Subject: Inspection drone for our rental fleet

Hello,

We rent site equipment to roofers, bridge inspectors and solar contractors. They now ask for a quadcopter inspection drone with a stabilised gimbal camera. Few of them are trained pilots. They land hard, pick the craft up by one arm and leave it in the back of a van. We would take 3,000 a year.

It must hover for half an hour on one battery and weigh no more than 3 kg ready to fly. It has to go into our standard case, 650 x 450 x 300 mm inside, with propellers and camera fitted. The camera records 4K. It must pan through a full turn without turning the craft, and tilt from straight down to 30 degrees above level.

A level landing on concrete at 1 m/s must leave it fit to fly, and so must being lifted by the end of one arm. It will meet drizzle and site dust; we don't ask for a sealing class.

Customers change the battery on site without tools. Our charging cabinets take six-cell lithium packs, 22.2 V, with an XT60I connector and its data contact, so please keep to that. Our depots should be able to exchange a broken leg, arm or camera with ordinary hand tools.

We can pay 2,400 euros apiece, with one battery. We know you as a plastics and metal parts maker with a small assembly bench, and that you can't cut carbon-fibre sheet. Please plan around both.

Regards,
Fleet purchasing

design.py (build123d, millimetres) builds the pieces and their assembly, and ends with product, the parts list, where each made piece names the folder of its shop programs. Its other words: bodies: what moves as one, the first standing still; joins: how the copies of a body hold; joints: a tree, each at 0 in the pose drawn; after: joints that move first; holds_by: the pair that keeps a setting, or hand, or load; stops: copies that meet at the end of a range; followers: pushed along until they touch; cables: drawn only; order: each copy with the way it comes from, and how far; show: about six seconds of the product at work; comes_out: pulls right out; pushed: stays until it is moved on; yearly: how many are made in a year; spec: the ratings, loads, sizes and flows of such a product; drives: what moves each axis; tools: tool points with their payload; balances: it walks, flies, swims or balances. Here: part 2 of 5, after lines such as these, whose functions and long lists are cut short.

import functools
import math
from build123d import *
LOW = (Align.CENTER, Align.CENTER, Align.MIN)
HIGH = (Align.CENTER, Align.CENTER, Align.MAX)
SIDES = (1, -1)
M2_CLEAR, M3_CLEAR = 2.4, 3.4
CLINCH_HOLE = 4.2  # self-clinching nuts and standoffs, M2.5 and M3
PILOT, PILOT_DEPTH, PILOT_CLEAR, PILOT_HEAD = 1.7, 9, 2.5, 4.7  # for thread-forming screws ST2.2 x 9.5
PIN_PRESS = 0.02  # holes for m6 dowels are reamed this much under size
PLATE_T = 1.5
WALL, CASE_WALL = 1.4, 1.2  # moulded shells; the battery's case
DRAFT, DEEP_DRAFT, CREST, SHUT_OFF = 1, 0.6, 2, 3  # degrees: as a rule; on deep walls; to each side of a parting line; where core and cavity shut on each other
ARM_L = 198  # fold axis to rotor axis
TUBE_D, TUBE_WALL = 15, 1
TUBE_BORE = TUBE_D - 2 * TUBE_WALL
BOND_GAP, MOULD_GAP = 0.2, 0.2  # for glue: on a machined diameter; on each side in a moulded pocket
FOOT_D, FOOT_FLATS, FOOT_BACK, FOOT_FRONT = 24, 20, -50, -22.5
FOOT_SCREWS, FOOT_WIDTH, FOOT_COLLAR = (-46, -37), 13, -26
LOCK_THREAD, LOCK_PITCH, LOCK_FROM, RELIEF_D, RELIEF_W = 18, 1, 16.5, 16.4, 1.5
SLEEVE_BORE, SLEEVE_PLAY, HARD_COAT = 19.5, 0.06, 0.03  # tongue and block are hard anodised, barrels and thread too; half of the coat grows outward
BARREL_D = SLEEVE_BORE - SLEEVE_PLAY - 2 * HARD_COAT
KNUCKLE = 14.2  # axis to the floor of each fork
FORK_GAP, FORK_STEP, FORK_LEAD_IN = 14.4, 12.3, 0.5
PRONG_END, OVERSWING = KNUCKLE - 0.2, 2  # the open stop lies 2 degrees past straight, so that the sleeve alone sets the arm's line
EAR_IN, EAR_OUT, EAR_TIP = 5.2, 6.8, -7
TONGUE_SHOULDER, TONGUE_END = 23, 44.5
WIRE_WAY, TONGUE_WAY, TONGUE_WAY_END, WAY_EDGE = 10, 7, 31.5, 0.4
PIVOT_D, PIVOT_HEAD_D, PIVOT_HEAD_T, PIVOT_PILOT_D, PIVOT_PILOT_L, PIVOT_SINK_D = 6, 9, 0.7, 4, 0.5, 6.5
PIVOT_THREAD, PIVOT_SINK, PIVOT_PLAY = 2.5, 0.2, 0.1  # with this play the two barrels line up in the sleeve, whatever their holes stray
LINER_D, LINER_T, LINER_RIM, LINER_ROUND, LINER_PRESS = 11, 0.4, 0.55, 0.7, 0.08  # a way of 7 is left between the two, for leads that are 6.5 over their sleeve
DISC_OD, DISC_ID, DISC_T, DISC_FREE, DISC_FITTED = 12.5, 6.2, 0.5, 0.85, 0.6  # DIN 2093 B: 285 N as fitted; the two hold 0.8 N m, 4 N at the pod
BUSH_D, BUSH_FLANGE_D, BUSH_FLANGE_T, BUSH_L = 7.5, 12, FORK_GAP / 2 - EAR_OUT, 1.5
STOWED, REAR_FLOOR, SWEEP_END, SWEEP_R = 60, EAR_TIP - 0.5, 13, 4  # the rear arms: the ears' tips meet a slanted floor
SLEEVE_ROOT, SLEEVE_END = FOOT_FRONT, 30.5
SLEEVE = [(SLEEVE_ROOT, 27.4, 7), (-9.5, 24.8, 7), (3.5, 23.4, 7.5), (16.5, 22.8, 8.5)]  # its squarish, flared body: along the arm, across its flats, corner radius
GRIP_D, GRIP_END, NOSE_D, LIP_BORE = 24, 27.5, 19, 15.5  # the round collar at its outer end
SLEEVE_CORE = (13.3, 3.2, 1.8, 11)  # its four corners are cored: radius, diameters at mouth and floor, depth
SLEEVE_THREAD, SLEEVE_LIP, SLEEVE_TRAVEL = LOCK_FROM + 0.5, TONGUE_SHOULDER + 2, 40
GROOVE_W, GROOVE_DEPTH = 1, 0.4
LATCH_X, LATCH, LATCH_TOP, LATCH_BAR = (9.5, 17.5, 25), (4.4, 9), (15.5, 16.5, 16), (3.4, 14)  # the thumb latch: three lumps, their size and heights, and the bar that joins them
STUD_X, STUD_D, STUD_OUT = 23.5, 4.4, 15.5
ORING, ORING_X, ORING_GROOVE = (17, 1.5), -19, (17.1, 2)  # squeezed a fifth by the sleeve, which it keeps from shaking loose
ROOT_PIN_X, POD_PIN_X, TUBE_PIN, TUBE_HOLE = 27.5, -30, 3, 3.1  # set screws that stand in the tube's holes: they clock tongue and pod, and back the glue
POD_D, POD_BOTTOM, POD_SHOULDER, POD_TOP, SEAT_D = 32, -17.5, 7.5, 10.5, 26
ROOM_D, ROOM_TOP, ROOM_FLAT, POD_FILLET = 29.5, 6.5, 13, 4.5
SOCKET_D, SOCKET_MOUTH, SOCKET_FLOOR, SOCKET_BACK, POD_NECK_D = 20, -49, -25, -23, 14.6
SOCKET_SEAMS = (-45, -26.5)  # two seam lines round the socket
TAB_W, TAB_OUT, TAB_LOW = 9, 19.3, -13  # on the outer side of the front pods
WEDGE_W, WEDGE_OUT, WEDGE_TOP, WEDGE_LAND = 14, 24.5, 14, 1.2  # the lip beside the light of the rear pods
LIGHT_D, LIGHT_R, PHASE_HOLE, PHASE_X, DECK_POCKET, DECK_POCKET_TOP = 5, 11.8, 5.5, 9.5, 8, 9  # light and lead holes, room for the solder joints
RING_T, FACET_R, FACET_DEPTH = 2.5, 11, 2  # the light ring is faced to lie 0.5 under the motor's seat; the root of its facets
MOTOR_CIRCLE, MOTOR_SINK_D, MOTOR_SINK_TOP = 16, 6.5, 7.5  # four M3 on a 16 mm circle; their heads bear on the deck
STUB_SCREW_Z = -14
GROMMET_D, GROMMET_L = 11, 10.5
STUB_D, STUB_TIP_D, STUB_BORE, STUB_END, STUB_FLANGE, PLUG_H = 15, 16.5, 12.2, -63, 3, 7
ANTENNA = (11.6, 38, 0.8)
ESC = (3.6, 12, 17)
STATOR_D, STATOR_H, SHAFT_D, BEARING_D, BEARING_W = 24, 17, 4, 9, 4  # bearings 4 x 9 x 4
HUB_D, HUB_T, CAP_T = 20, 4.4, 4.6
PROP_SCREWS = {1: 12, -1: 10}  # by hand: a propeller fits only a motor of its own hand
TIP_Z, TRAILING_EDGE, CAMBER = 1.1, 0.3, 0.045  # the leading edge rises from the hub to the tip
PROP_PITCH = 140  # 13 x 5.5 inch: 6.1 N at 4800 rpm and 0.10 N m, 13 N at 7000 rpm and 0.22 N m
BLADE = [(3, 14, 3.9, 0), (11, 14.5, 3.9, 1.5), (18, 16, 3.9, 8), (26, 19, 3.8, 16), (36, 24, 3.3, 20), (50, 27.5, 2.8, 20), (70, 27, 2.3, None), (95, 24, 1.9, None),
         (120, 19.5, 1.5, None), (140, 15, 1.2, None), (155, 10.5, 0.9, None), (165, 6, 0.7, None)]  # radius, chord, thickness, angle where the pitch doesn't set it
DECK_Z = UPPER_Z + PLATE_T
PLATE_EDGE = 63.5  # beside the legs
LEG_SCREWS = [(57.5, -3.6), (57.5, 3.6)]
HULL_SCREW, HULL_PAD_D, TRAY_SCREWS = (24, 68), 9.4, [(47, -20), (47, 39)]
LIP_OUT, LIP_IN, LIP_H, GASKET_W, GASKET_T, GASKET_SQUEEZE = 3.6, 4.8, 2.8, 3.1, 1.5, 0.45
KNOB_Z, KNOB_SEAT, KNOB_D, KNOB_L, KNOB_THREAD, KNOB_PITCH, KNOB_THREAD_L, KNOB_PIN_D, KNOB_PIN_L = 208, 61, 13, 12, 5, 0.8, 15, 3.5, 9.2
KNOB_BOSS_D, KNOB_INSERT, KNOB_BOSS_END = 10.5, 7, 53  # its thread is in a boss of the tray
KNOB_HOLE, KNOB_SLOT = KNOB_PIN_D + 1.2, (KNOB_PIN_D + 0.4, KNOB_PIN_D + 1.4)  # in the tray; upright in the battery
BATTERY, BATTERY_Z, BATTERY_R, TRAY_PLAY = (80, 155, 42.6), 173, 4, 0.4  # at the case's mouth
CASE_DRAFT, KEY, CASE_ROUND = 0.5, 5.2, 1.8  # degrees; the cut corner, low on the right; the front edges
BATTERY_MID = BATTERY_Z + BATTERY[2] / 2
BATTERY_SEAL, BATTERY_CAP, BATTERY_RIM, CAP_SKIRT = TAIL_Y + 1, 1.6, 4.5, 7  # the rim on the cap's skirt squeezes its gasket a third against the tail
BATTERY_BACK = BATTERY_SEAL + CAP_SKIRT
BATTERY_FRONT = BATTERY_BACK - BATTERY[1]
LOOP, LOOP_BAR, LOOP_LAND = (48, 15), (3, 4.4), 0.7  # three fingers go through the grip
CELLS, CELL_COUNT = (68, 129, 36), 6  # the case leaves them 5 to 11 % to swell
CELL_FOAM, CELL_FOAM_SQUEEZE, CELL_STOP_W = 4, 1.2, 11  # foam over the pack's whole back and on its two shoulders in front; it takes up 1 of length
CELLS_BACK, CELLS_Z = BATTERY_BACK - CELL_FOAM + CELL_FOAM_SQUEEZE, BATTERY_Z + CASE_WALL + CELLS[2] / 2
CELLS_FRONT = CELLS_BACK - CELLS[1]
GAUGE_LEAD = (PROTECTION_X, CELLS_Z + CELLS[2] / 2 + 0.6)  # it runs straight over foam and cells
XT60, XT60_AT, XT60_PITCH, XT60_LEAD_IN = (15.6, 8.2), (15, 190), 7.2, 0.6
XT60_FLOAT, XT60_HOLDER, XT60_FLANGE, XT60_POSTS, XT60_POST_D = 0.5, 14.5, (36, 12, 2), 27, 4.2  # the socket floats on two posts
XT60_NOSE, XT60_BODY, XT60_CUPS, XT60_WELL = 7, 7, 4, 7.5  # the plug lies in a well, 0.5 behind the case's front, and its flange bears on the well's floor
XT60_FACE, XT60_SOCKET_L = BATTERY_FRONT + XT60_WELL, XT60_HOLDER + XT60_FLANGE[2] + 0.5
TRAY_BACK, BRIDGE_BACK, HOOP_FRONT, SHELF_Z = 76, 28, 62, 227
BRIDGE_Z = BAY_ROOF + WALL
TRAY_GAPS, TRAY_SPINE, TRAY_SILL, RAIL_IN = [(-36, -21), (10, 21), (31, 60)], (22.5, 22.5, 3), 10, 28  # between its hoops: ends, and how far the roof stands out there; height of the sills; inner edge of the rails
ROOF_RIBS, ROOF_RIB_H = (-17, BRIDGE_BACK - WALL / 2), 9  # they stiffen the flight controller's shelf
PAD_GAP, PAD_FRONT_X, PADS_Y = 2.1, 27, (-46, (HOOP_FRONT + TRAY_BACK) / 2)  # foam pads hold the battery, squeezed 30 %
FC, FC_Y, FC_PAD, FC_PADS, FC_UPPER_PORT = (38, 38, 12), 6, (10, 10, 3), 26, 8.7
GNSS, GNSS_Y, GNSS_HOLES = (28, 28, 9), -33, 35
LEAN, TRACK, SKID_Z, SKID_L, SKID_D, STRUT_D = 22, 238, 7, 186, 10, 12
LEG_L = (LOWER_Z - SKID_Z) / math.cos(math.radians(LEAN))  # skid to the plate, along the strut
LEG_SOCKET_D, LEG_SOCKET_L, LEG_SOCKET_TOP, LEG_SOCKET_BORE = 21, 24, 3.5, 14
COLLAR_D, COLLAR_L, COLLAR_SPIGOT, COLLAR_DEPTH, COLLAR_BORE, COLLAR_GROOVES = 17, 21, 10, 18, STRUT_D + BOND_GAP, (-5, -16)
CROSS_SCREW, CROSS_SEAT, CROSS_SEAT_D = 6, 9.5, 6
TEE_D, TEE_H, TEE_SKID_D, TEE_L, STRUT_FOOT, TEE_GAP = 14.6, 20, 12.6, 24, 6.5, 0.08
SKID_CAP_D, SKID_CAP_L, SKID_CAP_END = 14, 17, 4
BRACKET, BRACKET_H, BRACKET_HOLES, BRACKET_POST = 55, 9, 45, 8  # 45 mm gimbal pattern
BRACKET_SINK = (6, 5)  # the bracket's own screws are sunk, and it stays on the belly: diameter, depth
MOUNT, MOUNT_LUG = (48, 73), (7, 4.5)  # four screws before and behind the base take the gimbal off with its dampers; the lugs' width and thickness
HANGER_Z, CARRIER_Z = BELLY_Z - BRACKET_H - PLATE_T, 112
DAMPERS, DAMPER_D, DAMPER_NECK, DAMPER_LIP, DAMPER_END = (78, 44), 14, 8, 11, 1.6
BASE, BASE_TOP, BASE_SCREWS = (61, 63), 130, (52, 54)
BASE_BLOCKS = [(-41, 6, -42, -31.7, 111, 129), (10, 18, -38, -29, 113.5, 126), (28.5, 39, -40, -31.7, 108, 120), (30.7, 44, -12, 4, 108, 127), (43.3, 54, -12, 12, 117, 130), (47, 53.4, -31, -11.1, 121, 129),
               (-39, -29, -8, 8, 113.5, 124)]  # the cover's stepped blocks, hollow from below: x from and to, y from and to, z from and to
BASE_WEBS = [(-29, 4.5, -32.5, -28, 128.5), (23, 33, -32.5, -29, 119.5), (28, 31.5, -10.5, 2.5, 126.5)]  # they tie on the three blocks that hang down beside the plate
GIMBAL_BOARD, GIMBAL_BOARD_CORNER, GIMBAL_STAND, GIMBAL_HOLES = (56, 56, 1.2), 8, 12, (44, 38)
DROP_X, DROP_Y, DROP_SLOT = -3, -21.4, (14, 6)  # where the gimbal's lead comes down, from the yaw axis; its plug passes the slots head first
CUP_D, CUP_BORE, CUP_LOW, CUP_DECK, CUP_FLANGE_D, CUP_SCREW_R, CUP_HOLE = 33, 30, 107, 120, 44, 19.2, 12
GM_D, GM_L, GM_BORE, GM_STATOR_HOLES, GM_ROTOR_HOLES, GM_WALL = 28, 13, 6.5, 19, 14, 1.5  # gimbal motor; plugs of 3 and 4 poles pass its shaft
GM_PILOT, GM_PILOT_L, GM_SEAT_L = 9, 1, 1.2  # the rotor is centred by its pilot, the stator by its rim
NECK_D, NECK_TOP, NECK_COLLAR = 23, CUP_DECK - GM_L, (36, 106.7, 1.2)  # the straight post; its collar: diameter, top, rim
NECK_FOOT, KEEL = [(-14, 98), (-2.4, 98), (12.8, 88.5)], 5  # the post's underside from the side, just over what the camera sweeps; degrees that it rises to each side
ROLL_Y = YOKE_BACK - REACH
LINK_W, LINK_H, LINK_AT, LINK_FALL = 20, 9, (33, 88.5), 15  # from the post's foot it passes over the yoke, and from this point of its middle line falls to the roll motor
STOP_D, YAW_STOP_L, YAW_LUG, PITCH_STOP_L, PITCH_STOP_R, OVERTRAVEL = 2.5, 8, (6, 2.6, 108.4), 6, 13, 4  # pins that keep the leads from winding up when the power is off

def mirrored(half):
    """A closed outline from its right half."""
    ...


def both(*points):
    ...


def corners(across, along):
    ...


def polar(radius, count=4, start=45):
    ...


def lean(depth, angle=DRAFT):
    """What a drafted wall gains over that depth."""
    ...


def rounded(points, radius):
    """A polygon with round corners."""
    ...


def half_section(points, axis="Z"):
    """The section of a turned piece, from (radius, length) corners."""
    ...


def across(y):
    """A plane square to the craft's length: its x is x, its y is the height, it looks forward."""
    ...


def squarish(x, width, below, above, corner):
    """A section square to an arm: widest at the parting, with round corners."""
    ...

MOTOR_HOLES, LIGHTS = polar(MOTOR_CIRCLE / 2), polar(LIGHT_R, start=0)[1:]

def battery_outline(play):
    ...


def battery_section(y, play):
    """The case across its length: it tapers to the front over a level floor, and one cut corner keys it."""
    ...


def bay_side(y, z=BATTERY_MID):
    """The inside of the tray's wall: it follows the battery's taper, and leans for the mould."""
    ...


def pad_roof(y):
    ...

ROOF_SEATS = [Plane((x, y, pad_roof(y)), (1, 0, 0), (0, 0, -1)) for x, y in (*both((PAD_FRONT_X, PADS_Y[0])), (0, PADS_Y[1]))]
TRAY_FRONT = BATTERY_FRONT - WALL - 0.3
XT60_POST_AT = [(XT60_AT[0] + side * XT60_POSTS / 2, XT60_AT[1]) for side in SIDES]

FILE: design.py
XT60_POST_END = XT60_FACE - XT60_HOLDER - XT60_FLANGE[2] - 2 * MOULD_GAP


def tray_arch(wall):
    """The tray's outside, or with a wall the room in it."""
    top, sections = BRIDGE_Z - wall, []
    for y in (TRAY_FRONT, TRAY_BACK + 4):
        with BuildSketch(across(y)) as section:
            Polygon(*mirrored([(bay_side(y, z) + WALL - wall, z) for z in (DECK_Z, top)]), align=None)
            fillet(vertices().group_by(Axis.Y)[-1], BATTERY_R + WALL - wall)
        sections.append(section.sketch)
    with BuildPart() as arch:
        loft(sections, ruled=True)
        split(bisect_by=Plane((0, TRAY_BACK, BRIDGE_Z), (1, 0, 0), (0, 1, lean(1, SHUT_OFF))), keep=Keep.BOTTOM)
        if wall:  # the battery stops on the front wall
            split(bisect_by=Plane((0, BATTERY_FRONT - WALL + wall, pad_roof(BATTERY_FRONT) - PAD_GAP - 1), (1, 0, 0), (0, 1, -lean(1, CASE_DRAFT))), keep=Keep.TOP)
    return arch.part


def tray_gaps(floor):
    """The gaps between its hoops, from above down to that floor."""
    low, high = [(lean(z - DECK_Z, SHUT_OFF), z) for z in (floor, BRIDGE_Z + 1)]
    with BuildPart() as gaps:
        for (front, back), spine in zip(TRAY_GAPS, TRAY_SPINE):
            with BuildSketch(*[Plane.YZ.offset(x) for x in (spine, -50)]):
                Polygon(*[(back + flare, z) for flare, z in (low, high)], *[(front - flare, z) for flare, z in (high, low)], align=None)
            extrude(amount=50 - spine)
    return gaps.part


def tray_front_holes():
    """The socket's way, and a window for the air."""
    with BuildPart() as holes:
        with BuildSketch(across(XT60_FACE - XT60_HOLDER - 1)), Locations(XT60_AT):
            add(xt60_outline(XT60_FLOAT + 0.1))
        extrude(amount=XT60_WELL - XT60_HOLDER - 2, taper=DEEP_DRAFT)
        with BuildSketch(across(TRAY_FRONT - 1)), Locations((-19, BATTERY_MID - 3)):
            RectangleRounded(30, 34, 6)
        extrude(amount=-4)
    return holes.part


def tray_knob_holes():
    with BuildPart() as holes:
        with Locations(*[Plane((side * KNOB_BOSS_END, 0, KNOB_Z), z_dir=(side, 0, 0)) for side in SIDES]):
            Cylinder(KNOB_THREAD / 2 + 0.5, KNOB_INSERT + 1.5, align=HIGH)
            Cylinder(KNOB_HOLE / 2, KNOB_BOSS_END - bay_side(0) + 1.5, align=HIGH)
    return holes.part


def make_tray():
    """Four hoops on two sills: it guides the battery and carries the flight controller, the receiver and the compass"""
    holder = XT60_HOLDER - XT60_WELL - (BATTERY_FRONT - TRAY_FRONT)
    with BuildPart() as tray:
        add(tray_arch(0))
        for y in ROOF_RIBS:
            with BuildPart():
                with BuildSketch(Plane.XY.offset(BRIDGE_Z - WALL / 2)), Locations((0, y)):
                    Rectangle(2 * (bay_side(y) - BATTERY_R), WALL)
                extrude(amount=ROOF_RIB_H, taper=DRAFT)
                for side in SIDES:
                    split(bisect_by=Plane((side * (bay_side(y) - BATTERY_R), 0, BRIDGE_Z + 1), z_dir=(side, 0, 1)), keep=Keep.BOTTOM)
        with Locations(*[Plane((side * KNOB_BOSS_END, 0, KNOB_Z), z_dir=(side, 0, 0)) for side in SIDES]):
            Cone(KNOB_BOSS_D / 2 + 0.25, KNOB_BOSS_D / 2, KNOB_BOSS_END - bay_side(0) + 1, align=HIGH)
        with BuildSketch(Plane.XY.offset(DECK_Z)), Locations(*[(x - math.copysign(0.9, x), y) for x, y in both(*TRAY_SCREWS)]):  # feet
            RectangleRounded(10.6, 10, 2)
        extrude(amount=2)
        add(tray_arch(WALL), mode=Mode.SUBTRACT)
        add(tray_gaps(DECK_Z + TRAY_SILL), mode=Mode.SUBTRACT)
        with BuildPart():  # rails, in the gaps
            for (front, back), side in ((gap, side) for gap in TRAY_GAPS for side in SIDES):
                wall = bay_side(front, DECK_Z + TRAY_SILL)
                with BuildSketch(across(back + 1)):
                    Polygon(*[(side * x, z) for x, z in ((RAIL_IN, DECK_Z), (wall + 0.9, DECK_Z), (wall + 0.9, DECK_Z + TRAY_SILL), (wall - 0.2, DECK_Z + TRAY_SILL), (wall - 0.4, BATTERY_Z), (RAIL_IN, BATTERY_Z))][::side], align=None)
                extrude(amount=back - front + 2)
            add(tray_gaps(DECK_Z), mode=Mode.INTERSECT)
        with BuildSketch(*[seat.offset(-CASE_WALL) for seat in ROOF_SEATS]):
            RectangleRounded(FC_PAD[0] + 2.6, FC_PAD[1] + 2.6, 3)
        extrude(amount=CASE_WALL)
        with BuildSketch(ROOF_SEATS[-1]):  # the hoop's pad lies in a pocket, under the compass
            RectangleRounded(FC_PAD[0] + 2.6, FC_PAD[1] + 2.6, 3)
        extrude(amount=WALL / 2)
        with BuildSketch(ROOF_SEATS[-1]):
            RectangleRounded(FC_PAD[0] + 2 * MOULD_GAP, FC_PAD[1] + 2 * MOULD_GAP, 2)
        extrude(amount=PAD_GAP, mode=Mode.SUBTRACT)
        with Locations(*[(x, y, DECK_Z) for x, y in both(*TRAY_SCREWS)]):
            Cylinder(M3_CLEAR / 2, 2, align=LOW, mode=Mode.SUBTRACT)
        add(tray_knob_holes(), mode=Mode.SUBTRACT)
        for outline in xt60_holder():
            extrude(across(TRAY_FRONT) * outline, holder, taper=DRAFT)
        with Locations(across(XT60_POST_END)), Locations(*XT60_POST_AT):
            Cylinder(XT60_POST_D / 2, XT60_HOLDER / 4, align=HIGH)
            Cylinder(PILOT / 2, PILOT_DEPTH - 0.5, align=HIGH, mode=Mode.SUBTRACT)
        add(tray_front_holes(), mode=Mode.SUBTRACT)
        with BuildSketch(Plane.XY.offset(BRIDGE_Z)), Locations((0, GNSS_Y)):
            RectangleRounded(26, 26, 5)
        extrude(amount=-WALL, mode=Mode.SUBTRACT)
        with Locations(*[(x, y, BRIDGE_Z) for x, y in both((GNSS_HOLES / 2, GNSS_Y))]):  # posts that lift the receiver to the top of the hump
            Cone(2.7, 2.5, SHELF_Z - BRIDGE_Z, align=LOW)
        with BuildSketch(Plane.XY.offset(BRIDGE_Z)), Locations(*both((GNSS_HOLES / 2, GNSS_Y))):
            Rectangle(WALL, 16)
        extrude(amount=SHELF_Z - BRIDGE_Z, taper=DRAFT)
        with Locations(*[(x, y, SHELF_Z) for x, y in both((GNSS_HOLES / 2, GNSS_Y))]):
            Cylinder(PILOT / 2, PILOT_DEPTH, align=HIGH, mode=Mode.SUBTRACT)
    return tray.part


def xt60_outline(play):
    """The keyed section of an XT60 connector."""
    w, h = XT60[0] / 2 + play, XT60[1] / 2 + play
    with BuildSketch() as outline:
        Polygon((-w, -h), (w - 2.5, -h), (w, 2.5 - h), (w, h - 2.5), (w - 2.5, h), (-w, h), align=None)
    return outline.sketch


def xt60_holder():
    """The outlines of the socket's block, its two posts, and the ribs to the tray's foot that take the force of plugging."""
    wall, (x, z) = XT60_FLOAT + WALL + 0.2, XT60_AT
    with BuildSketch(mode=Mode.PRIVATE) as block:
        with Locations(XT60_AT):
            RectangleRounded(XT60[0] + 2 * wall, XT60[1] + 2 * wall, 1)
    with BuildSketch(mode=Mode.PRIVATE) as posts:
        with Locations(*[(x + side * (XT60_POSTS / 2 - 2), z) for side in SIDES]):
            SlotCenterToCenter(4, XT60_POST_D + 0.8)
    with BuildSketch(mode=Mode.PRIVATE) as ribs:
        with Locations(XT60_AT), GridLocations(XT60[0], 1, 2, 1):
            Rectangle(WALL, z - DECK_Z - 1, align=(Align.CENTER, Align.MAX))
    return [block.sketch, posts.sketch, ribs.sketch]


def xt60_flange(play):
    with BuildSketch() as outline:
        RectangleRounded(XT60_FLANGE[0] + 2 * play, XT60_FLANGE[1] + 2 * play, 4 + play)
    return outline.sketch


CELL_STOPS = both(((CELLS[0] - CELL_STOP_W) / 2, CELLS_Z))


def battery_hollow(wall):
    """The case's outside, or with a wall the room in it."""
    with BuildPart() as form:
        loft([battery_section(BATTERY_FRONT + wall * WALL / CASE_WALL, -wall), battery_section(BATTERY_BACK, -wall)], ruled=True)
        fillet(form.faces().sort_by(Axis.Y)[0].edges(), CASE_ROUND - wall)
    return form.part


def plug_well(wall):
    """The well in which the plug lies, or with a wall the boss round it."""
    depth = XT60_WELL + XT60_FLANGE[2] + wall
    with BuildPart() as well:
        extrude(across(BATTERY_FRONT) * Pos(*XT60_AT) * xt60_flange(MOULD_GAP + lean(depth, CREST) + wall), -depth, taper=CREST)
    return well.part


def knob_slots():
    with BuildPart() as slots:
        with BuildSketch(*[Plane((side * (BATTERY[0] / 2 + 1), 0, KNOB_Z), (0, 0, 1), (side, 0, 0)) for side in SIDES]):
            SlotOverall(KNOB_SLOT[1], KNOB_SLOT[0])
        extrude(amount=-4.5)
    return slots.part


def make_battery_case():
    """Open to the rear; its cut corner lets it in one way up only"""
    stop, floor = CELLS_FRONT - CELL_FOAM + CELL_FOAM_SQUEEZE, XT60_FACE + XT60_FLANGE[2]
    with BuildPart() as case:
        add(battery_hollow(0))
        add(battery_hollow(CASE_WALL), mode=Mode.SUBTRACT)
        with BuildPart():  # ribs from the front wall keep the cells off the plug
            with BuildSketch(across(BATTERY_FRONT + 1)), Locations(*both((CELLS[0] / 2 - 2, CELLS_Z))):
                Rectangle(1.7, 2 * CELLS[2])
            extrude(amount=BATTERY_FRONT + 1 - stop, taper=DRAFT)
            with BuildSketch(across(BATTERY_FRONT + 1)), Locations(*both((CELLS[0] / 2, CELLS_Z))), GridLocations(1, 25, 1, 2):
                Rectangle(2 * CELL_STOP_W, 1.9)
            extrude(amount=BATTERY_FRONT + 1 - stop, taper=1.2 * DRAFT)
            add(battery_hollow(CASE_WALL / 2), mode=Mode.INTERSECT)
        add(knob_slots(), mode=Mode.SUBTRACT)
        add(plug_well(CASE_WALL))
        add(plug_well(0), mode=Mode.SUBTRACT)
        extrude(across(floor) * Pos(*XT60_AT) * xt60_outline(MOULD_GAP), WALL, dir=(0, 1, 0), mode=Mode.SUBTRACT)
        with Locations(across(floor)), Locations(*XT60_POST_AT):  # blind bosses: no screw's tip looks at the cells
            Cone(2.2, 2.5, PILOT_DEPTH, align=HIGH)
            Cylinder(PILOT / 2, PILOT_DEPTH - 1, align=HIGH, mode=Mode.SUBTRACT)
    return case.part


CAP_FACE = BATTERY_BACK + BATTERY_CAP


def loop_opening(length=LOOP_BAR[1] + 2):
    """The way for the fingers; it widens downward."""
    top, grow = BATTERY_MID + LOOP_BAR[1] / 2 + 1, lean(length, DRAFT)
    with BuildPart() as opening:
        with BuildSketch(Plane.XY.offset(top - length)), Locations((0, CAP_FACE + LOOP_LAND - grow)):
            RectangleRounded(LOOP[0] + 2 * grow, LOOP[1] + 2 * grow, 3 + grow, align=(Align.CENTER, Align.MIN))
        extrude(amount=length, taper=DRAFT)
    return opening.part


def make_battery_cap():
    """Its skirt is bonded over the case, and its rim closes the tail; its loop pulls the battery out"""
    with BuildPart() as cap:
        extrude(across(BATTERY_SEAL) * battery_outline(MOULD_GAP + CASE_WALL + 0.1), BATTERY_SEAL - CAP_FACE, taper=DRAFT)
        chamfer(cap.edges().group_by(Axis.Y)[-1], 0.6)
        extrude(across(BATTERY_SEAL + BATTERY_CAP) * battery_outline(BATTERY_RIM), BATTERY_CAP)
        extrude(across(BATTERY_SEAL) * battery_outline(MOULD_GAP), -CAP_SKIRT, taper=DRAFT, mode=Mode.SUBTRACT)
        with BuildPart() as loop:
            with BuildSketch(across(CAP_FACE)), Locations((0, BATTERY_MID)):
                Rectangle(LOOP[0] + 2 * LOOP_BAR[0] + 0.6, LOOP_BAR[1] + 0.4)
            extrude(amount=-LOOP_LAND - LOOP[1] - LOOP_BAR[0], taper=DRAFT)
            fillet(loop.faces().sort_by(Axis.Y)[-1].edges().filter_by(Axis.Z), 3 + LOOP_BAR[0])
        with BuildSketch(across(CAP_FACE)), Locations((0, BATTERY_MID + LOOP_BAR[1] / 2)):  # a land under the loop gives the mould's slide its draft
            Rectangle(LOOP[0] - 6, BATTERY[2] / 2 + LOOP_BAR[1] / 2, align=(Align.CENTER, Align.MAX))
        extrude(amount=-LOOP_LAND - 0.2)
        add(loop_opening(BATTERY[2]), mode=Mode.SUBTRACT)
        with BuildSketch(across(CAP_FACE)), Locations(GAUGE_LEAD):
            Circle(PILOT_CLEAR / 2)
        extrude(amount=BATTERY_CAP, mode=Mode.SUBTRACT)
    return cap.part


def cell_foam(width):
    with BuildPart() as foam:
        with BuildSketch():
            RectangleRounded(width, CELLS[2], 2)
        extrude(amount=CELL_FOAM)
    return foam.part


def make_cell_pad():
    return cell_foam(CELLS[0])


def make_cell_stop():
    return cell_foam(CELL_STOP_W)


def make_battery_gasket():
    with BuildPart() as gasket:
        with BuildSketch():
            add(Pos(0, -BATTERY_MID) * battery_outline(BATTERY_RIM - 0.2))
            add(Pos(0, -BATTERY_MID) * battery_outline(TRAY_PLAY + 0.2), mode=Mode.SUBTRACT)
        extrude(amount=GASKET_T)
    return gasket.part


def make_damping_pad():
    with BuildPart() as pad:
        with BuildSketch():
            RectangleRounded(*FC_PAD[:2], 2)
        extrude(amount=FC_PAD[2])
    return pad.part


# ---------------------------------------------------------------- arms
BLOCK_OUTSIDE = [(BARREL_D / 2 - 0.5, PRONG_END), (BARREL_D / 2, PRONG_END - 0.5), (BARREL_D / 2, FOOT_FRONT), (FOOT_D / 2 - 0.5, FOOT_FRONT), (FOOT_D / 2, FOOT_FRONT - 0.5), (FOOT_D / 2, FOOT_BACK)]
PIVOT_SCREW_Z = BARREL_D / 2 - (PIVOT_SINK_D - 2.24 * PIVOT_THREAD) / 2  # the top of the sunk head, which the sleeve passes


def hinge_block(floor):
    """Foot, barrel and a fork that is cut down to that floor."""
    with BuildPart() as block:
        revolve(half_section([(WIRE_WAY / 2, PRONG_END), *BLOCK_OUTSIDE, (WIRE_WAY / 2, FOOT_BACK)], "X"), Axis.X)
        with Locations(*[((FOOT_BACK + FOOT_FRONT) / 2, 0, side * (FOOT_FLATS / 2 + 2)) for side in SIDES]):
            Box(FOOT_FRONT - FOOT_BACK, FOOT_D, 4, mode=Mode.SUBTRACT)
        with Locations(*[((FOOT_BACK + FOOT_COLLAR) / 2, side * (FOOT_WIDTH / 2 + 3), 0) for side in SIDES]):
            Box(FOOT_COLLAR - FOOT_BACK, 6, FOOT_D, mode=Mode.SUBTRACT)
        with BuildSketch(Plane.XZ):
            flank = [(floor, FORK_GAP / 2), (PRONG_END - FORK_LEAD_IN, FORK_GAP / 2), (PRONG_END, FORK_GAP / 2 + FORK_LEAD_IN)]
            Polygon(*[(x, -z) for x, z in flank], *flank[::-1], align=None)
        extrude(amount=FOOT_D / 2, both=True, mode=Mode.SUBTRACT)
        with Locations((FORK_STEP, 0, 0)):  # the step lets the arm fold one way; what is left is the open stop
            Box(5, FOOT_D, FOOT_D, align=(Align.MIN, Align.MIN, Align.CENTER), mode=Mode.SUBTRACT)
        with BuildSketch(Plane.YZ.offset(ORING_X)):
            Circle(FOOT_D / 2)
            Circle(ORING_GROOVE[0] / 2, mode=Mode.SUBTRACT)
        extrude(amount=ORING_GROOVE[1] / 2, both=True, mode=Mode.SUBTRACT)
        for side in SIDES:
            with Locations(Plane((0, 0, side * BARREL_D / 2), z_dir=(0, 0, side))):
                CounterSinkHole(PIVOT_PILOT_D / 2, PIVOT_SINK_D / 2, BARREL_D / 2, 90)
        with Locations(*[(x, 0, 0) for x in FOOT_SCREWS]):
            Cylinder(1.5, FOOT_D, mode=Mode.SUBTRACT)
    return block.part


def make_hinge_block():
    with BuildPart() as block:
        add(hinge_block(-KNUCKLE))
        with Locations(Plane.YZ.offset(-KNUCKLE)):
            Cone(WIRE_WAY / 2, WIRE_WAY / 2 + WAY_EDGE, WAY_EDGE, align=HIGH, mode=Mode.SUBTRACT)
    return block.part


def make_rear_hinge_block():
    with BuildPart() as block:
        add(hinge_block(REAR_FLOOR))
        with BuildSketch(Plane(Rot(0, 0, STOWED) * Plane.YZ.offset(EAR_TIP).location)):  # the room that the ears sweep; its floor is their stop
            RectangleRounded(2 * SWEEP_END, FORK_GAP, SWEEP_R)
        extrude(amount=FOOT_D, mode=Mode.SUBTRACT)
    return block.part


SPIGOT_D = TUBE_BORE - BOND_GAP
TONGUE_OUTSIDE = [(SPIGOT_D / 2 - 0.5, TONGUE_END), (SPIGOT_D / 2, TONGUE_END - 0.5), (SPIGOT_D / 2, TONGUE_SHOULDER), (LOCK_THREAD / 2 - 0.7, TONGUE_SHOULDER),
                  (LOCK_THREAD / 2, TONGUE_SHOULDER - 0.7), (LOCK_THREAD / 2, LOCK_FROM), (BARREL_D / 2, LOCK_FROM - 0.4), (BARREL_D / 2, EAR_TIP)]
TONGUE_INSIDE = [(TONGUE_WAY / 2 + WAY_EDGE, EAR_TIP), (TONGUE_WAY / 2 + WAY_EDGE, KNUCKLE), (TONGUE_WAY / 2, KNUCKLE + WAY_EDGE),
                 (TONGUE_WAY / 2, TONGUE_WAY_END - (WIRE_WAY - TONGUE_WAY) / 2 / math.tan(math.radians(59))), (WIRE_WAY / 2, TONGUE_WAY_END), (WIRE_WAY / 2, TONGUE_END)]


def make_hinge_tongue():
    """Its bore is narrow under the shoulder, where the tube no longer shares the bending."""
    with BuildPart() as tongue:
        revolve(half_section([*TONGUE_OUTSIDE, *TONGUE_INSIDE], "X"), Axis.X)
        with BuildSketch(Plane.YZ.offset(LOCK_FROM)):  # thread relief
            Circle(FOOT_D / 2)
            Circle(RELIEF_D / 2, mode=Mode.SUBTRACT)
        extrude(amount=RELIEF_W, mode=Mode.SUBTRACT)
        Box(2 * KNUCKLE, FOOT_D, 2 * EAR_IN, mode=Mode.SUBTRACT)
        with Locations(*[(0, 0, side * (EAR_OUT + 3)) for side in SIDES]):
            Box(2 * KNUCKLE, FOOT_D, 6, mode=Mode.SUBTRACT)
        Cylinder(BUSH_D / 2, FOOT_D, mode=Mode.SUBTRACT)
        with Locations((ROOT_PIN_X, 0, 0)):
            Cylinder(TUBE_PIN / 2, SPIGOT_D, align=LOW, mode=Mode.SUBTRACT)
    return tongue.part


BUSH_BORE, JOURNAL_D = PIVOT_D, PIVOT_D - PIVOT_PLAY
BUSH_OUTSIDE = [(BUSH_D / 2 - 0.15, -BUSH_L), (BUSH_D / 2 + 0.015, 0.3 - BUSH_L), (BUSH_D / 2 + 0.015, 0), (BUSH_FLANGE_D / 2, 0), (BUSH_FLANGE_D / 2, BUSH_FLANGE_T)]


def make_hinge_bush():
    """Its flange is the friction face."""
    with BuildPart() as bush:
        revolve(half_section([(BUSH_BORE / 2, -BUSH_L), *BUSH_OUTSIDE, (BUSH_BORE / 2, BUSH_FLANGE_T)]), Axis.Z)
    return bush.part


PIVOT_NECK = EAR_IN - DISC_FITTED
PIVOT_OUTSIDE = [(PIVOT_PILOT_D / 2 - 0.17, FORK_GAP / 2 + PIVOT_PILOT_L), (PIVOT_PILOT_D / 2 - 0.02, FORK_GAP / 2 + PIVOT_PILOT_L - 0.15), (PIVOT_PILOT_D / 2 - 0.02, FORK_GAP / 2), (JOURNAL_D / 2 - 0.2, FORK_GAP / 2),
                 (JOURNAL_D / 2, FORK_GAP / 2 - 0.2), (JOURNAL_D / 2, PIVOT_NECK), (PIVOT_HEAD_D / 2, PIVOT_NECK), (PIVOT_HEAD_D / 2, PIVOT_NECK - PIVOT_HEAD_T)]


def make_hinge_pivot():
    """A stub inside each prong, screwed on from outside, so that the leads pass through the axis. Its shoulder sets the squeeze of the disc spring, which presses the ear's bush on the prong."""
    with BuildPart() as pivot:
        bore, tip = PIVOT_THREAD / 2, PIVOT_OUTSIDE[0][1]
        revolve(half_section([(bore, tip - PIVOT_SINK), (bore + PIVOT_SINK, tip), *PIVOT_OUTSIDE, (bore, PIVOT_OUTSIDE[-1][1])]), Axis.Z)
    return pivot.part


LINER_BORE = PIVOT_HEAD_D - LINER_PRESS


def make_pivot_liner():
    """Covers the pivot's head and its screw, so that the leads slide on round, smooth acetal; the head's face is z = 0."""
    with BuildPart() as liner:
        with Locations((0, 0, -LINER_T)):
            Cylinder(LINER_D / 2, LINER_T + LINER_RIM, align=LOW)
        fillet(liner.edges().sort_by(Axis.Z)[0], LINER_ROUND)
        Cylinder(LINER_BORE / 2, LINER_RIM, align=LOW, mode=Mode.SUBTRACT)
    return liner.part


SLEEVE_INSIDE = [(SLEEVE_BORE / 2 + 0.5, SLEEVE_ROOT), (SLEEVE_BORE / 2, SLEEVE_ROOT + 0.5), (SLEEVE_BORE / 2, SLEEVE_THREAD), (LOCK_THREAD / 2, SLEEVE_THREAD + 0.75), (LOCK_THREAD / 2, TONGUE_SHOULDER),
                 (LOCK_THREAD / 2 + 0.1, TONGUE_SHOULDER), (LOCK_THREAD / 2 + 0.1, SLEEVE_LIP), (LIP_BORE / 2, SLEEVE_LIP), (LIP_BORE / 2, SLEEVE_END)]

def sleeve_form():
    """Flared body, collar, latch and stud, without the bore."""
    collar = SLEEVE[-1][0] - 1
    with BuildPart() as form:
        loft([squarish(x, flats, flats / 2, flats / 2, corner) for x, flats, corner in SLEEVE])
        revolve(half_section([(0, collar), (GRIP_D / 2 - 1, collar), (GRIP_D / 2, collar + 1.6), (GRIP_D / 2, GRIP_END), (NOSE_D / 2, SLEEVE_END), (0, SLEEVE_END)], "X"), Axis.X)
        for x, top in zip(LATCH_X, LATCH_TOP):
            with BuildPart() as lump:
                with BuildSketch(Plane.XY.offset(SLEEVE_BORE / 2)), Locations((x, 0)):
                    RectangleRounded(LATCH[0] + 0.6, LATCH[1], 2)
                extrude(amount=top - SLEEVE_BORE / 2, taper=2 * CREST)
                fillet(lump.edges().group_by(Axis.Z)[-1], 1.2)
        with BuildSketch(Plane.XY.offset(SLEEVE_BORE / 2)), Locations(((LATCH_X[0] + LATCH_X[-1]) / 2, 0)):
            Rectangle(LATCH_X[-1] - LATCH_X[0], LATCH_BAR[0])
        extrude(amount=LATCH_BAR[1] - SLEEVE_BORE / 2, taper=CREST)
        with BuildPart() as stud:
            with Locations(Plane((STUD_X, STUD_OUT, 0), z_dir=(0, 1, 0))):
                Cylinder(STUD_D / 2, STUD_OUT - SLEEVE_BORE / 2, align=HIGH)
            fillet(stud.edges().sort_by(Axis.Y)[-1], 1.5)
        with Locations(Plane.YZ.offset(SLEEVE_ROOT)), Locations(*polar(SLEEVE_CORE[0])):
            Cone(SLEEVE_CORE[1] / 2, SLEEVE_CORE[2] / 2, SLEEVE_CORE[3], align=LOW, mode=Mode.SUBTRACT)
    return form.part


def make_lock_sleeve():
    """Slides over the knuckle and screws along the tongue until it bears on the block; its bore keeps the joint straight. The thread's start is timed to its flats."""
    with BuildPart() as sleeve:
        add(sleeve_form())
        revolve(half_section([(0, SLEEVE_ROOT), *SLEEVE_INSIDE, (0, SLEEVE_END)], "X"), Axis.X, mode=Mode.SUBTRACT)
    return sleeve.part


def make_tube(outside, length):
    with BuildPart() as tube:
        with BuildSketch():
            Circle(outside / 2)
            Circle(outside / 2 - TUBE_WALL, mode=Mode.SUBTRACT)
        extrude(amount=length)
    return tube.part


def make_arm_tube():
    with BuildPart() as tube:
        with Locations(Plane.YZ.offset(TONGUE_SHOULDER)):
            add(make_tube(TUBE_D, ARM_L + SOCKET_FLOOR - TONGUE_SHOULDER))
        with Locations((ROOT_PIN_X, 0, 0)):
            Cylinder(TUBE_HOLE / 2, TUBE_D, align=LOW, mode=Mode.SUBTRACT)
        with Locations((ARM_L + POD_PIN_X, 0, 0)):
            Cylinder(TUBE_HOLE / 2, 2 * TUBE_D, rotation=(90, 0, 0), mode=Mode.SUBTRACT)
    return tube.part


def pod_radius(z):
    """The barrel is widest at the die's parting."""
    return POD_D / 2 + lean(-POD_BOTTOM - abs(z), DRAFT)


def pod_room(inset=0):
    with BuildSketch() as outline:
        Circle(ROOM_D / 2 - inset)
        with Locations((ROOM_FLAT - inset, 0)):
            Rectangle(10, ROOM_D, align=(Align.MIN, Align.CENTER), mode=Mode.SUBTRACT)
        fillet([v for v in outline.vertices() if v.X > 0], POD_FILLET - inset)
    return outline.sketch


def pod_form(rear, stock=0):
    """The outside; with stock on the three faces that are milled."""
    low, mouth = POD_BOTTOM - stock, SOCKET_MOUTH - stock
    with BuildPart() as pod:
        if rear:
            with BuildSketch(Plane.XY), Locations((POD_D / 2 - 3, 0)):
                RectangleRounded(WEDGE_OUT - POD_D / 2 + 3, WEDGE_W, 1.5, align=(Align.MIN, Align.CENTER))
            extrude(amount=WEDGE_TOP, taper=3 * CREST)
            slope = Vector(WEDGE_TOP - WEDGE_LAND, 0, WEDGE_OUT - POD_D / 2 - 2)
            split(bisect_by=Plane((WEDGE_OUT, 0, WEDGE_LAND), z_dir=slope), keep=Keep.BOTTOM)
            with Locations((0, 0, POD_SHOULDER)):  # room for the light ring
                Cone(POD_D / 2 + 0.3, POD_D / 2 + 0.6, WEDGE_TOP - POD_SHOULDER, align=LOW, mode=Mode.SUBTRACT)
        else:
            with BuildSketch(Plane.XY):
                add(rounded([(10, -TAB_W), (TAB_OUT, 1 - TAB_W / 2), (TAB_OUT, TAB_W / 2 - 1), (10, TAB_W)], 1.5))
            extrude(amount=TAB_LOW, taper=CREST)
        revolve(half_section([(0, low), *[(pod_radius(z), z) for z in (low, 0, POD_SHOULDER)], (SEAT_D / 2, POD_SHOULDER), (SEAT_D / 2 - 0.1, POD_TOP + stock), (0, POD_TOP + stock)]), Axis.Z)
        seams = [point for x in SOCKET_SEAMS for point in ((SOCKET_D / 2, x - GROOVE_W), (SOCKET_D / 2 - GROOVE_DEPTH, x), (SOCKET_D / 2, x + GROOVE_W))]
        revolve(half_section([(0, mouth), (SOCKET_D / 2 - 0.5 - stock, mouth), (SOCKET_D / 2, SOCKET_MOUTH + 0.5), *seams, (SOCKET_D / 2, SOCKET_BACK - 0.5), (POD_NECK_D / 2, SOCKET_BACK + 1),
                              (POD_NECK_D / 2, -ROOM_FLAT), (0, -ROOM_FLAT)], "X"), Axis.X)
    return pod.part


def pod(rear):
    with BuildPart() as body:
        add(pod_form(rear))
        bore = (TUBE_D + BOND_GAP) / 2
        revolve(half_section([(0, SOCKET_MOUTH), (bore + 0.5, SOCKET_MOUTH), (bore, SOCKET_MOUTH + 0.5), (bore, SOCKET_FLOOR), (GROMMET_D / 2, SOCKET_FLOOR), (GROMMET_D / 2, 0), (0, 0)], "X"), Axis.X, mode=Mode.SUBTRACT)
        extrude(Pos(0, 0, POD_BOTTOM) * pod_room(), ROOM_TOP - POD_BOTTOM, mode=Mode.SUBTRACT)
        with BuildSketch(Plane.XY.offset(ROOM_TOP)):
            with Locations(*MOTOR_HOLES):
                Circle(M3_CLEAR / 2)
            with Locations(*LIGHTS):
                Circle(LIGHT_D / 2)
            with Locations((PHASE_X, 0)):
                Circle(PHASE_HOLE / 2)
        extrude(amount=POD_TOP - ROOM_TOP, mode=Mode.SUBTRACT)
        with Locations((0, 0, ROOM_TOP)):
            Cylinder(DECK_POCKET / 2, DECK_POCKET_TOP - ROOM_TOP, align=LOW, mode=Mode.SUBTRACT)
            with Locations(*MOTOR_HOLES):
                Cylinder(MOTOR_SINK_D / 2, MOTOR_SINK_TOP - ROOM_TOP, align=LOW, mode=Mode.SUBTRACT)
        with Locations((POD_PIN_X, 0, 0)):
            Cylinder(TUBE_PIN / 2, SOCKET_D + 2, rotation=(90, 0, 0), mode=Mode.SUBTRACT)
        with Locations(Location((0, 0, STUB_SCREW_Z), (90, 0, 0))):
            Cylinder(PILOT_CLEAR / 2, POD_D + 2, mode=Mode.SUBTRACT)
    return body.part


def make_pod():
    return pod(False)


def make_rear_pod():
    return pod(True)


def ring_blank(thickness):
    with BuildPart() as blank:
        with BuildSketch():
            Circle(POD_D / 2)
            Circle(SEAT_D / 2 + 0.15, mode=Mode.SUBTRACT)
            with Locations(*LIGHTS):
                Circle(LIGHT_D / 2 - 0.15)
        extrude(amount=thickness)
    return blank.part


def make_light_ring():
    """Its three lobes are bonded into the deck's light holes, and seal them. A 45 degree facet over each LED turns the light out through the matt rim."""
    with BuildPart() as ring:
        add(ring_blank(RING_T))
        revolve(half_section([(FACET_R, RING_T - FACET_DEPTH), (FACET_R + FACET_DEPTH, RING_T), (FACET_R - FACET_DEPTH, RING_T)]), Axis.Z, mode=Mode.SUBTRACT)
    return ring.part


def stub_bore():
    floor = STUB_END + 2
    with BuildPart() as bore:
        with Locations((0, 0, floor)):
            Cone(STUB_BORE / 2, STUB_BORE / 2 + lean(POD_BOTTOM - floor, CASE_DRAFT), POD_BOTTOM - floor, align=LOW)
    return bore.part


def stub_drain():
    with BuildPart() as drain:
        with Locations((3.2, 0, STUB_END)):
            Cylinder(1, 2, align=LOW)
    return drain.part


def stub_shell():
    """As moulded, before the pilot holes."""
    under = POD_BOTTOM - STUB_FLANGE
    with BuildPart() as stub:
        revolve(half_section([(0, STUB_END), (STUB_TIP_D / 2 - 1, STUB_END + 0.5), (STUB_TIP_D / 2, STUB_END + 1.3), (STUB_TIP_D / 2, STUB_END + 3), (STUB_D / 2, STUB_END + 7), (STUB_D / 2 + 0.2, under - 1),
                              (STUB_D / 2 + 1, under), (POD_D / 2 - 1.5, under + 1), (POD_D / 2, POD_BOTTOM - 1), (POD_D / 2, POD_BOTTOM), (0, POD_BOTTOM)]), Axis.Z)
        with BuildPart():  # the plug, with two webs for the screws
            extrude(Pos(0, 0, POD_BOTTOM) * pod_room(0.1), PLUG_H, taper=DRAFT)
            with BuildSketch(Plane.XY.offset(POD_BOTTOM + PLUG_H)):
                Circle(ROOM_D / 2 - WALL)
            extrude(amount=-PLUG_H, taper=DRAFT, mode=Mode.SUBTRACT)
            with BuildSketch(Plane.XY.offset(POD_BOTTOM + PLUG_H)), Locations((ROOM_FLAT + 1, 0)):  # room for the speed controller
                Rectangle(14, ESC[1] + 8)
            extrude(amount=-PLUG_H, taper=DRAFT, mode=Mode.SUBTRACT)
            with BuildSketch(Plane.XY.offset(POD_BOTTOM)), Locations((0, 10.4), (0, -10.4)):
                Rectangle(4.6, 7)
            extrude(amount=PLUG_H, taper=DRAFT)
        add(stub_bore(), mode=Mode.SUBTRACT)
        with BuildSketch(Plane.XY.offset(STUB_END + 2)), Locations(*corners(ANTENNA[2] + MOULD_GAP + 1.4, STUB_BORE - 1.4)):  # slots for the antenna board
            Rectangle(1.4, 2.4)
        extrude(amount=ANTENNA[1] / 4, taper=DRAFT)
        add(stub_drain(), mode=Mode.SUBTRACT)
    return stub.part


def make_stub():
    """Closes the pod from below and houses an antenna."""
    with BuildPart() as stub:
        add(stub_shell())
        with Locations(Location((0, 0, STUB_SCREW_Z), (90, 0, 0))):
            Cylinder(PILOT / 2, POD_D, mode=Mode.SUBTRACT)
    return stub.part


def aerofoil(radius, chord, thick, angle, hand):
    """A blade's section: a cambered NACA four-digit profile, which is symmetric at the root."""
    turn = math.atan(PROP_PITCH / (2 * math.pi * radius)) if angle is None else math.radians(angle)
    span = (radius - BLADE[0][0]) / (BLADE[-1][0] - BLADE[0][0])
    points = []
    for k in range(-6, 7):
        s = (k / 6) ** 2  # share of the chord, from the leading edge
        half = 5 * thick * (0.2969 * math.sqrt(s) - 0.126 * s - 0.3516 * s ** 2 + 0.2843 * s ** 3 - 0.1036 * s ** 4) + s * TRAILING_EDGE / 2
        back, up = s * chord, 4 * min(1, 4 * span) * CAMBER * chord * s * (1 - s) + math.copysign(half, k)
        points.append(Vector(radius, hand * (0.4 * chord - back * math.cos(turn) - up * math.sin(turn)), span * TIP_Z - back * math.sin(turn) + up * math.cos(turn)))
    sides = [Edge.make_spline(side, parameters=list(range(len(side)))) for side in (points[:7], points[6:])]  # under and over, from the trailing edge round
    return Wire([*sides, Edge.make_line(points[-1], points[0])])


def prop_holes(hand):
    return [(0, side * PROP_SCREWS[hand] / 2) for side in SIDES]


def propeller(hand):
    """Two blades on a hub, about the hub's middle; hand 1 turns anticlockwise, seen from above."""
    blade = Solid.make_loft([aerofoil(*station, hand) for station in BLADE])
    with BuildPart() as prop:
        Cylinder(HUB_D / 2, HUB_T)
        with PolarLocations(0, 2):
            add(blade)
        Cylinder(SHAFT_D / 2 + 0.02, 10, mode=Mode.SUBTRACT)
        with Locations(*prop_holes(hand)):
            Cylinder(1.6, 10, mode=Mode.SUBTRACT)
    return prop.part


def make_propeller_ccw():
    return propeller(1)


def make_propeller_cw():
    return propeller(-1)


CAP_ROUND, CAP_SINK, CAP_SINK_D = 1.2, 3, 6.4
CAP_HOLES = [*prop_holes(1), *[(y, x) for x, y in prop_holes(-1)]]  # a pair for each hand


def make_propeller_cap():
    with BuildPart() as cap:
        Cylinder(HUB_D / 2, CAP_T, align=LOW)
        fillet(cap.edges().sort_by(Axis.Z)[-1], CAP_ROUND)
        with Locations(*[(x, y, CAP_T) for x, y in CAP_HOLES]):
            CounterBoreHole(M3_CLEAR / 2, CAP_SINK_D / 2, CAP_SINK)
    return cap.part


# ---------------------------------------------------------------- legs
SOCKET_MOUTH_Z = -LEG_SOCKET_L
LEG_SOCKET_FLOOR = SOCKET_MOUTH_Z + COLLAR_SPIGOT + 0.5
LEG_SOCKET_OUTSIDE = [(COLLAR_D / 2 + 0.5, SOCKET_MOUTH_Z), (LEG_SOCKET_D / 2, SOCKET_MOUTH_Z + 3), (LEG_SOCKET_D / 2, LEG_SOCKET_TOP)]
LEG_SEAT = Plane(Rot(0, LEAN, 0))  # the frame's underside, seen from the socket
LEG_AXIS_X = TRACK / 2 - LEG_L * math.sin(math.radians(LEAN))
LEG_HOLES = [(x - LEG_AXIS_X, y) for x, y in LEG_SCREWS]
TOE_X = PLATE_EDGE + 0.3 - LEG_AXIS_X  # beside the plate the toe rises to the leg block: the screws hold a landing on a lever of 9
LEG_HOLE_DEPTH = 8.5


def make_leg_socket():
    with BuildPart() as socket:
        revolve(half_section([(LEG_SOCKET_BORE / 2 + 0.5, SOCKET_MOUTH_Z), *LEG_SOCKET_OUTSIDE, (0, LEG_SOCKET_TOP), (0, LEG_SOCKET_FLOOR),
                              (LEG_SOCKET_BORE / 2, LEG_SOCKET_FLOOR), (LEG_SOCKET_BORE / 2, SOCKET_MOUTH_Z + 0.5)]), Axis.Z)
        split(bisect_by=LEG_SEAT.offset(PLATE_T), keep=Keep.BOTTOM)
        with Locations(LEG_SEAT), Locations((TOE_X, 0)):
            Box(LEG_SOCKET_D, 2 * LEG_SOCKET_D, 2 * PLATE_T, align=(Align.MAX, Align.CENTER, Align.MIN), mode=Mode.SUBTRACT)
        with Locations(LEG_SEAT), Locations(*LEG_HOLES):
            Cylinder(1.5, LEG_HOLE_DEPTH, align=HIGH, mode=Mode.SUBTRACT)
            Cylinder(1.25, LEG_HOLE_DEPTH + 1, align=HIGH, mode=Mode.SUBTRACT)
        with Locations(Plane((CROSS_SEAT, 0, SOCKET_MOUTH_Z + CROSS_SCREW), z_dir=(1, 0, 0))):
            Cylinder(M3_CLEAR / 2, CROSS_SEAT, align=HIGH, mode=Mode.SUBTRACT)
            Cylinder(CROSS_SEAT_D / 2, 2, align=LOW, mode=Mode.SUBTRACT)
    return socket.part


COLLAR_OUTSIDE = [(LEG_SOCKET_BORE / 2 - 0.52, COLLAR_SPIGOT), (LEG_SOCKET_BORE / 2 - 0.02, COLLAR_SPIGOT - 0.5), (LEG_SOCKET_BORE / 2 - 0.02, 0), (COLLAR_D / 2, 0),
                  (COLLAR_D / 2, 1 - COLLAR_L), (COLLAR_D / 2 - 1, -COLLAR_L)]


def make_leg_collar():
    """Bonded to the strut; one screw holds it in the socket, so that the leg comes off for transport."""
    bore = COLLAR_BORE / 2
    with BuildPart() as collar:
        revolve(half_section([(0, COLLAR_SPIGOT), *COLLAR_OUTSIDE, (bore + 0.4, -COLLAR_L), (bore, 0.4 - COLLAR_L), (bore, COLLAR_DEPTH - COLLAR_L), (0, COLLAR_DEPTH - COLLAR_L)]), Axis.Z)
        with BuildSketch(*[Plane.XY.offset(z) for z in COLLAR_GROOVES]):
            Circle(COLLAR_D)
            Circle(COLLAR_D / 2 - GROOVE_DEPTH, mode=Mode.SUBTRACT)
        extrude(amount=GROOVE_W / 2, both=True, mode=Mode.SUBTRACT)
        with Locations(Location((0, 0, CROSS_SCREW), (0, 90, 0))):
            Cylinder(1.5, LEG_SOCKET_BORE, mode=Mode.SUBTRACT)
    return collar.part


def tee_skid_bore(side):
    with BuildPart() as bore:
        with Locations(Plane((0, 0, 0), z_dir=(0, side, 0))):
            Cone(SKID_D / 2 + TEE_GAP, SKID_D / 2 + TEE_GAP + lean(TEE_L / 2, CASE_DRAFT), TEE_L / 2, align=LOW)
    return bore.part


def make_tee():
    """A plain junction: thin sleeves that run out on both tubes."""
    with BuildPart() as tee:
        with BuildSketch(Plane.XY):
            Polygon((0, -TEE_L / 2), (TEE_SKID_D / 2 - 0.3, -TEE_L / 2), (TEE_SKID_D / 2, -TEE_D / 2 - 1), (TEE_SKID_D / 2, TEE_D / 2 + 1), (TEE_SKID_D / 2 - 0.3, TEE_L / 2), (0, TEE_L / 2), align=None)
        revolve(axis=Axis.Y)
        revolve(half_section([(0, 0), (TEE_SKID_D / 2 - 0.3, 0), (TEE_D / 2, STRUT_FOOT), (TEE_D / 2 - 0.2, TEE_H), (0, TEE_H)]), Axis.Z)
        for side in SIDES:
            add(tee_skid_bore(side), mode=Mode.SUBTRACT)
        with Locations((0, 0, STRUT_FOOT)):
            Cone(STRUT_D / 2 + TEE_GAP, STRUT_D / 2 + TEE_GAP + lean(TEE_H - STRUT_FOOT, CASE_DRAFT), TEE_H - STRUT_FOOT, align=LOW, mode=Mode.SUBTRACT)
    return tee.part


SKID_CAP_BORE = SKID_D - 0.6  # stretched 6 %


def make_skid_cap():
    with BuildPart() as cap:
        revolve(half_section([(SKID_CAP_BORE / 2, 0), (SKID_CAP_D / 2 - 0.8, 0), (SKID_CAP_D / 2, SKID_CAP_L - SKID_CAP_END - 4), (SKID_CAP_D / 2, SKID_CAP_L), (0, SKID_CAP_L),
                              (0, SKID_CAP_L - SKID_CAP_END), (SKID_CAP_BORE / 2, SKID_CAP_L - SKID_CAP_END)]), Axis.Z)
        fillet(cap.edges().filter_by(GeomType.CIRCLE).sort_by(Axis.Z)[-1], 5)
    return cap.part


# ---------------------------------------------------------------- gimbal
def bracket_room():
    """The bracket's inside, round its four posts."""
    half, post = BRACKET / 2 - PLATE_T, BRACKET / 2 - BRACKET_POST - 6
    return rounded([(half, -post), (half, post), (post, half), (-post, half), (-half, post), (-half, -post), (-post, -half), (post, -half)], 6)


MOUNT_HOLES = corners(*MOUNT)


def mount_lugs():
    with BuildSketch() as lugs:
        with Locations(*both((MOUNT[0] / 2, 0))):
            SlotCenterToCenter(MOUNT[1], MOUNT_LUG[0], rotation=90)
    return lugs.sketch


def bracket_foot():
    """The bracket's outline at the height of its lugs."""
    with BuildSketch() as outline:
        Rectangle(BRACKET, BRACKET)
        add(mount_lugs())
        fillet([v for v in outline.vertices() if abs(abs(v.Y) - BRACKET / 2) < 0.01 and abs(v.X) < MOUNT[0] / 2], 5.5)
    return outline.sketch


def make_gimbal_bracket():
    with BuildPart() as bracket:
        with BuildSketch():
            RectangleRounded(BRACKET, BRACKET, (BRACKET - BRACKET_HOLES) / 2)
        extrude(amount=BRACKET_H)
        extrude(bracket_foot(), MOUNT_LUG[1])
        extrude(bracket_room(), BRACKET_H, dir=(0, 0, 1), mode=Mode.SUBTRACT)
        with Locations(*corners(BRACKET_HOLES, BRACKET_HOLES)):
            Cylinder(M3_CLEAR / 2, BRACKET_H, align=LOW, mode=Mode.SUBTRACT)
            Cylinder(BRACKET_SINK[0] / 2, BRACKET_SINK[1], align=LOW, mode=Mode.SUBTRACT)
        with Locations(*MOUNT_HOLES):
            Cylinder(1.5, MOUNT_LUG[1], align=LOW, mode=Mode.SUBTRACT)
    return bracket.part


def damper_plate():
    """The outline that both damper plates share, with the dampers' holes."""
    with BuildSketch() as outline:
        RectangleRounded(*BASE, 5)
        with Locations((0, DAMPERS[1] / 2), (0, -DAMPERS[1] / 2)):
            SlotCenterToCenter(DAMPERS[0], DAMPER_D + 1)
        with Locations(*corners(*DAMPERS)):
            Circle(DAMPER_NECK / 2, mode=Mode.SUBTRACT)
    return outline.sketch


def make_hanger_plate():
    with BuildPart() as plate:
        with BuildSketch():
            add(damper_plate())
            add(mount_lugs())
            RectangleRounded(44, 52, 6, mode=Mode.SUBTRACT)
            with Locations(*MOUNT_HOLES):
                Circle(M3_CLEAR / 2, mode=Mode.SUBTRACT)
        extrude(amount=PLATE_T)
    return plate.part


CUP_SCREWS, YAW_STOP = polar(CUP_SCREW_R), (0, CUP_SCREW_R + 0.4)


def make_carrier_plate():
    with BuildPart() as plate:
        with BuildSketch():
            add(damper_plate())
            Circle(CUP_D / 2 + 0.1, mode=Mode.SUBTRACT)
            with Locations(*corners(*BASE_SCREWS)):
                Circle(PILOT_CLEAR / 2, mode=Mode.SUBTRACT)
            with Locations(*corners(*GIMBAL_HOLES)):
                Circle(CLINCH_HOLE / 2, mode=Mode.SUBTRACT)
            with Locations(*CUP_SCREWS):
                Circle(M2_CLEAR / 2, mode=Mode.SUBTRACT)
            with Locations(YAW_STOP):
                Circle(STOP_D / 2 + 0.1, mode=Mode.SUBTRACT)
        extrude(amount=PLATE_T)
    return plate.part


COVER_Z = CARRIER_Z + PLATE_T


def cover_block(block, wall, low=None):
    """One of the stepped blocks, widest at the cover's rim; with a wall, the hollow in it from that low level up."""
    x0, x1, y0, y1, bottom, top = block
    widest = max(bottom, COVER_Z)
    if low is None:
        levels = [(z, -lean(abs(z - widest))) for z in sorted({bottom, widest, top})]
    else:
        levels = [(z, lean(widest - z) - wall) for z in (low, top - wall)]
    with BuildPart() as form:
        for z, grow in levels:
            with BuildSketch(Plane.XY.offset(z - COVER_Z)), Locations(((x0 + x1) / 2, (y0 + y1) / 2)):
                RectangleRounded(x1 - x0 + 2 * grow, y1 - y0 + 2 * grow, 2 + grow)
        loft(ruled=True)
    return form.part


def cover_room(wall):
    height = BASE_TOP - COVER_Z
    with BuildPart() as room:
        with BuildSketch():
            RectangleRounded(BASE[0] - 2 * wall, BASE[1] - 2 * wall, 5 - wall)
        extrude(amount=height - wall, taper=DEEP_DRAFT)
    return room.part


def make_base_cover():
    """A box over the board, with stepped blocks before it and to its right."""
    height, front = BASE_TOP - COVER_Z, BASE_BLOCKS[0]
    with BuildPart() as cover:
        for block in BASE_BLOCKS:
            add(cover_block(block, 0))
        with BuildSketch(), Locations((-7, front[2])):  # raised plate on the front
            Rectangle(21, 2.4)
        extrude(amount=11, taper=DRAFT)
        for block in BASE_BLOCKS:
            add(cover_block(block, CASE_WALL, CUP_LOW), mode=Mode.SUBTRACT)
        for x0, x1, y0, y1, top in BASE_WEBS:
            with BuildSketch(), Locations(((x0 + x1) / 2, (y0 + y1) / 2)):
                Rectangle(x1 - x0, y1 - y0)
            extrude(amount=top - COVER_Z, taper=DRAFT)
        add(cover_room(0))
        add(cover_room(WALL), mode=Mode.SUBTRACT)
        with Locations(*[(x + math.copysign(0.6, x), y + math.copysign(0.6, y)) for x, y in corners(*BASE_SCREWS)]):
            Cone(3.2, 3.4, height - WALL / 2, align=LOW)
        with Locations(*corners(*BASE_SCREWS)):
            Cone(PILOT / 2 + 0.05, PILOT / 2 + 0.05 - lean(height - 2 * WALL, DEEP_DRAFT), height - 2 * WALL, align=LOW, mode=Mode.SUBTRACT)
        with BuildSketch(Plane.XY.offset(height)):
            with Locations((DROP_X, DROP_Y)):
                SlotOverall(*DROP_SLOT, rotation=90)
            with Locations((-MOUNT[0] / 2, -MOUNT[1] / 2)):  # for the driver
                Circle(3.3)
        extrude(amount=-3, mode=Mode.SUBTRACT)
    return cover.part


CUP_FLANGE_Z, CUP_FLANGE_T = CARRIER_Z + PLATE_T, 2.5
CUP_OUTSIDE = [(CUP_D / 2 - 0.5, CUP_LOW), (CUP_D / 2, CUP_LOW + 0.5), (CUP_D / 2, CUP_FLANGE_Z), (CUP_FLANGE_D / 2, CUP_FLANGE_Z), (CUP_FLANGE_D / 2, CUP_FLANGE_Z + CUP_FLANGE_T),
               (CUP_D / 2, CUP_FLANGE_Z + CUP_FLANGE_T), (CUP_D / 2, CUP_DECK + GM_WALL)]
CUP_INSIDE = [(CUP_BORE / 2, CUP_LOW), (CUP_BORE / 2, CUP_DECK - GM_SEAT_L - 1), (GM_D / 2 + 0.03, CUP_DECK - GM_SEAT_L), (GM_D / 2 + 0.03, CUP_DECK)]


def make_yaw_cup():
    with BuildPart() as cup:
        revolve(half_section([*CUP_OUTSIDE, (CUP_HOLE / 2, CUP_DECK + GM_WALL), (CUP_HOLE / 2, CUP_DECK), *CUP_INSIDE[::-1]]), Axis.Z)
        with BuildSketch(Plane.XY.offset(CUP_FLANGE_Z)):
            with Locations(*polar(GM_STATOR_HOLES / 2)):
                Circle(M2_CLEAR / 2)
            with Locations(*CUP_SCREWS):
                Circle(1)
            with Locations(YAW_STOP):
                Circle((STOP_D - PIN_PRESS) / 2)
        extrude(amount=10, mode=Mode.SUBTRACT)
    return cup.part


def keel(points, half_width):
    """A side outline (y, z) drawn out both ways; it narrows from its middle."""
    with BuildPart() as form:
        with BuildSketch(Plane.YZ):
            Polygon(*points, align=None)
        extrude(amount=half_width, both=True, taper=KEEL)
    return form.part


def over_camera(wall):
    """All that lies over the post's underside."""
    return keel([*[(y, z + 1.15 * wall) for y, z in NECK_FOOT], (NECK_FOOT[-1][0], NECK_TOP + 5), (NECK_FOOT[0][0], NECK_TOP + 5)], NECK_D / 2 + 1)


ROLL_FLOOR, ROLL_SCREW_X = ROLL_Y + GM_L, 12.6


def link_z(y):
    return LINK_AT[1] - lean(max(0, y - LINK_AT[0]), LINK_FALL)
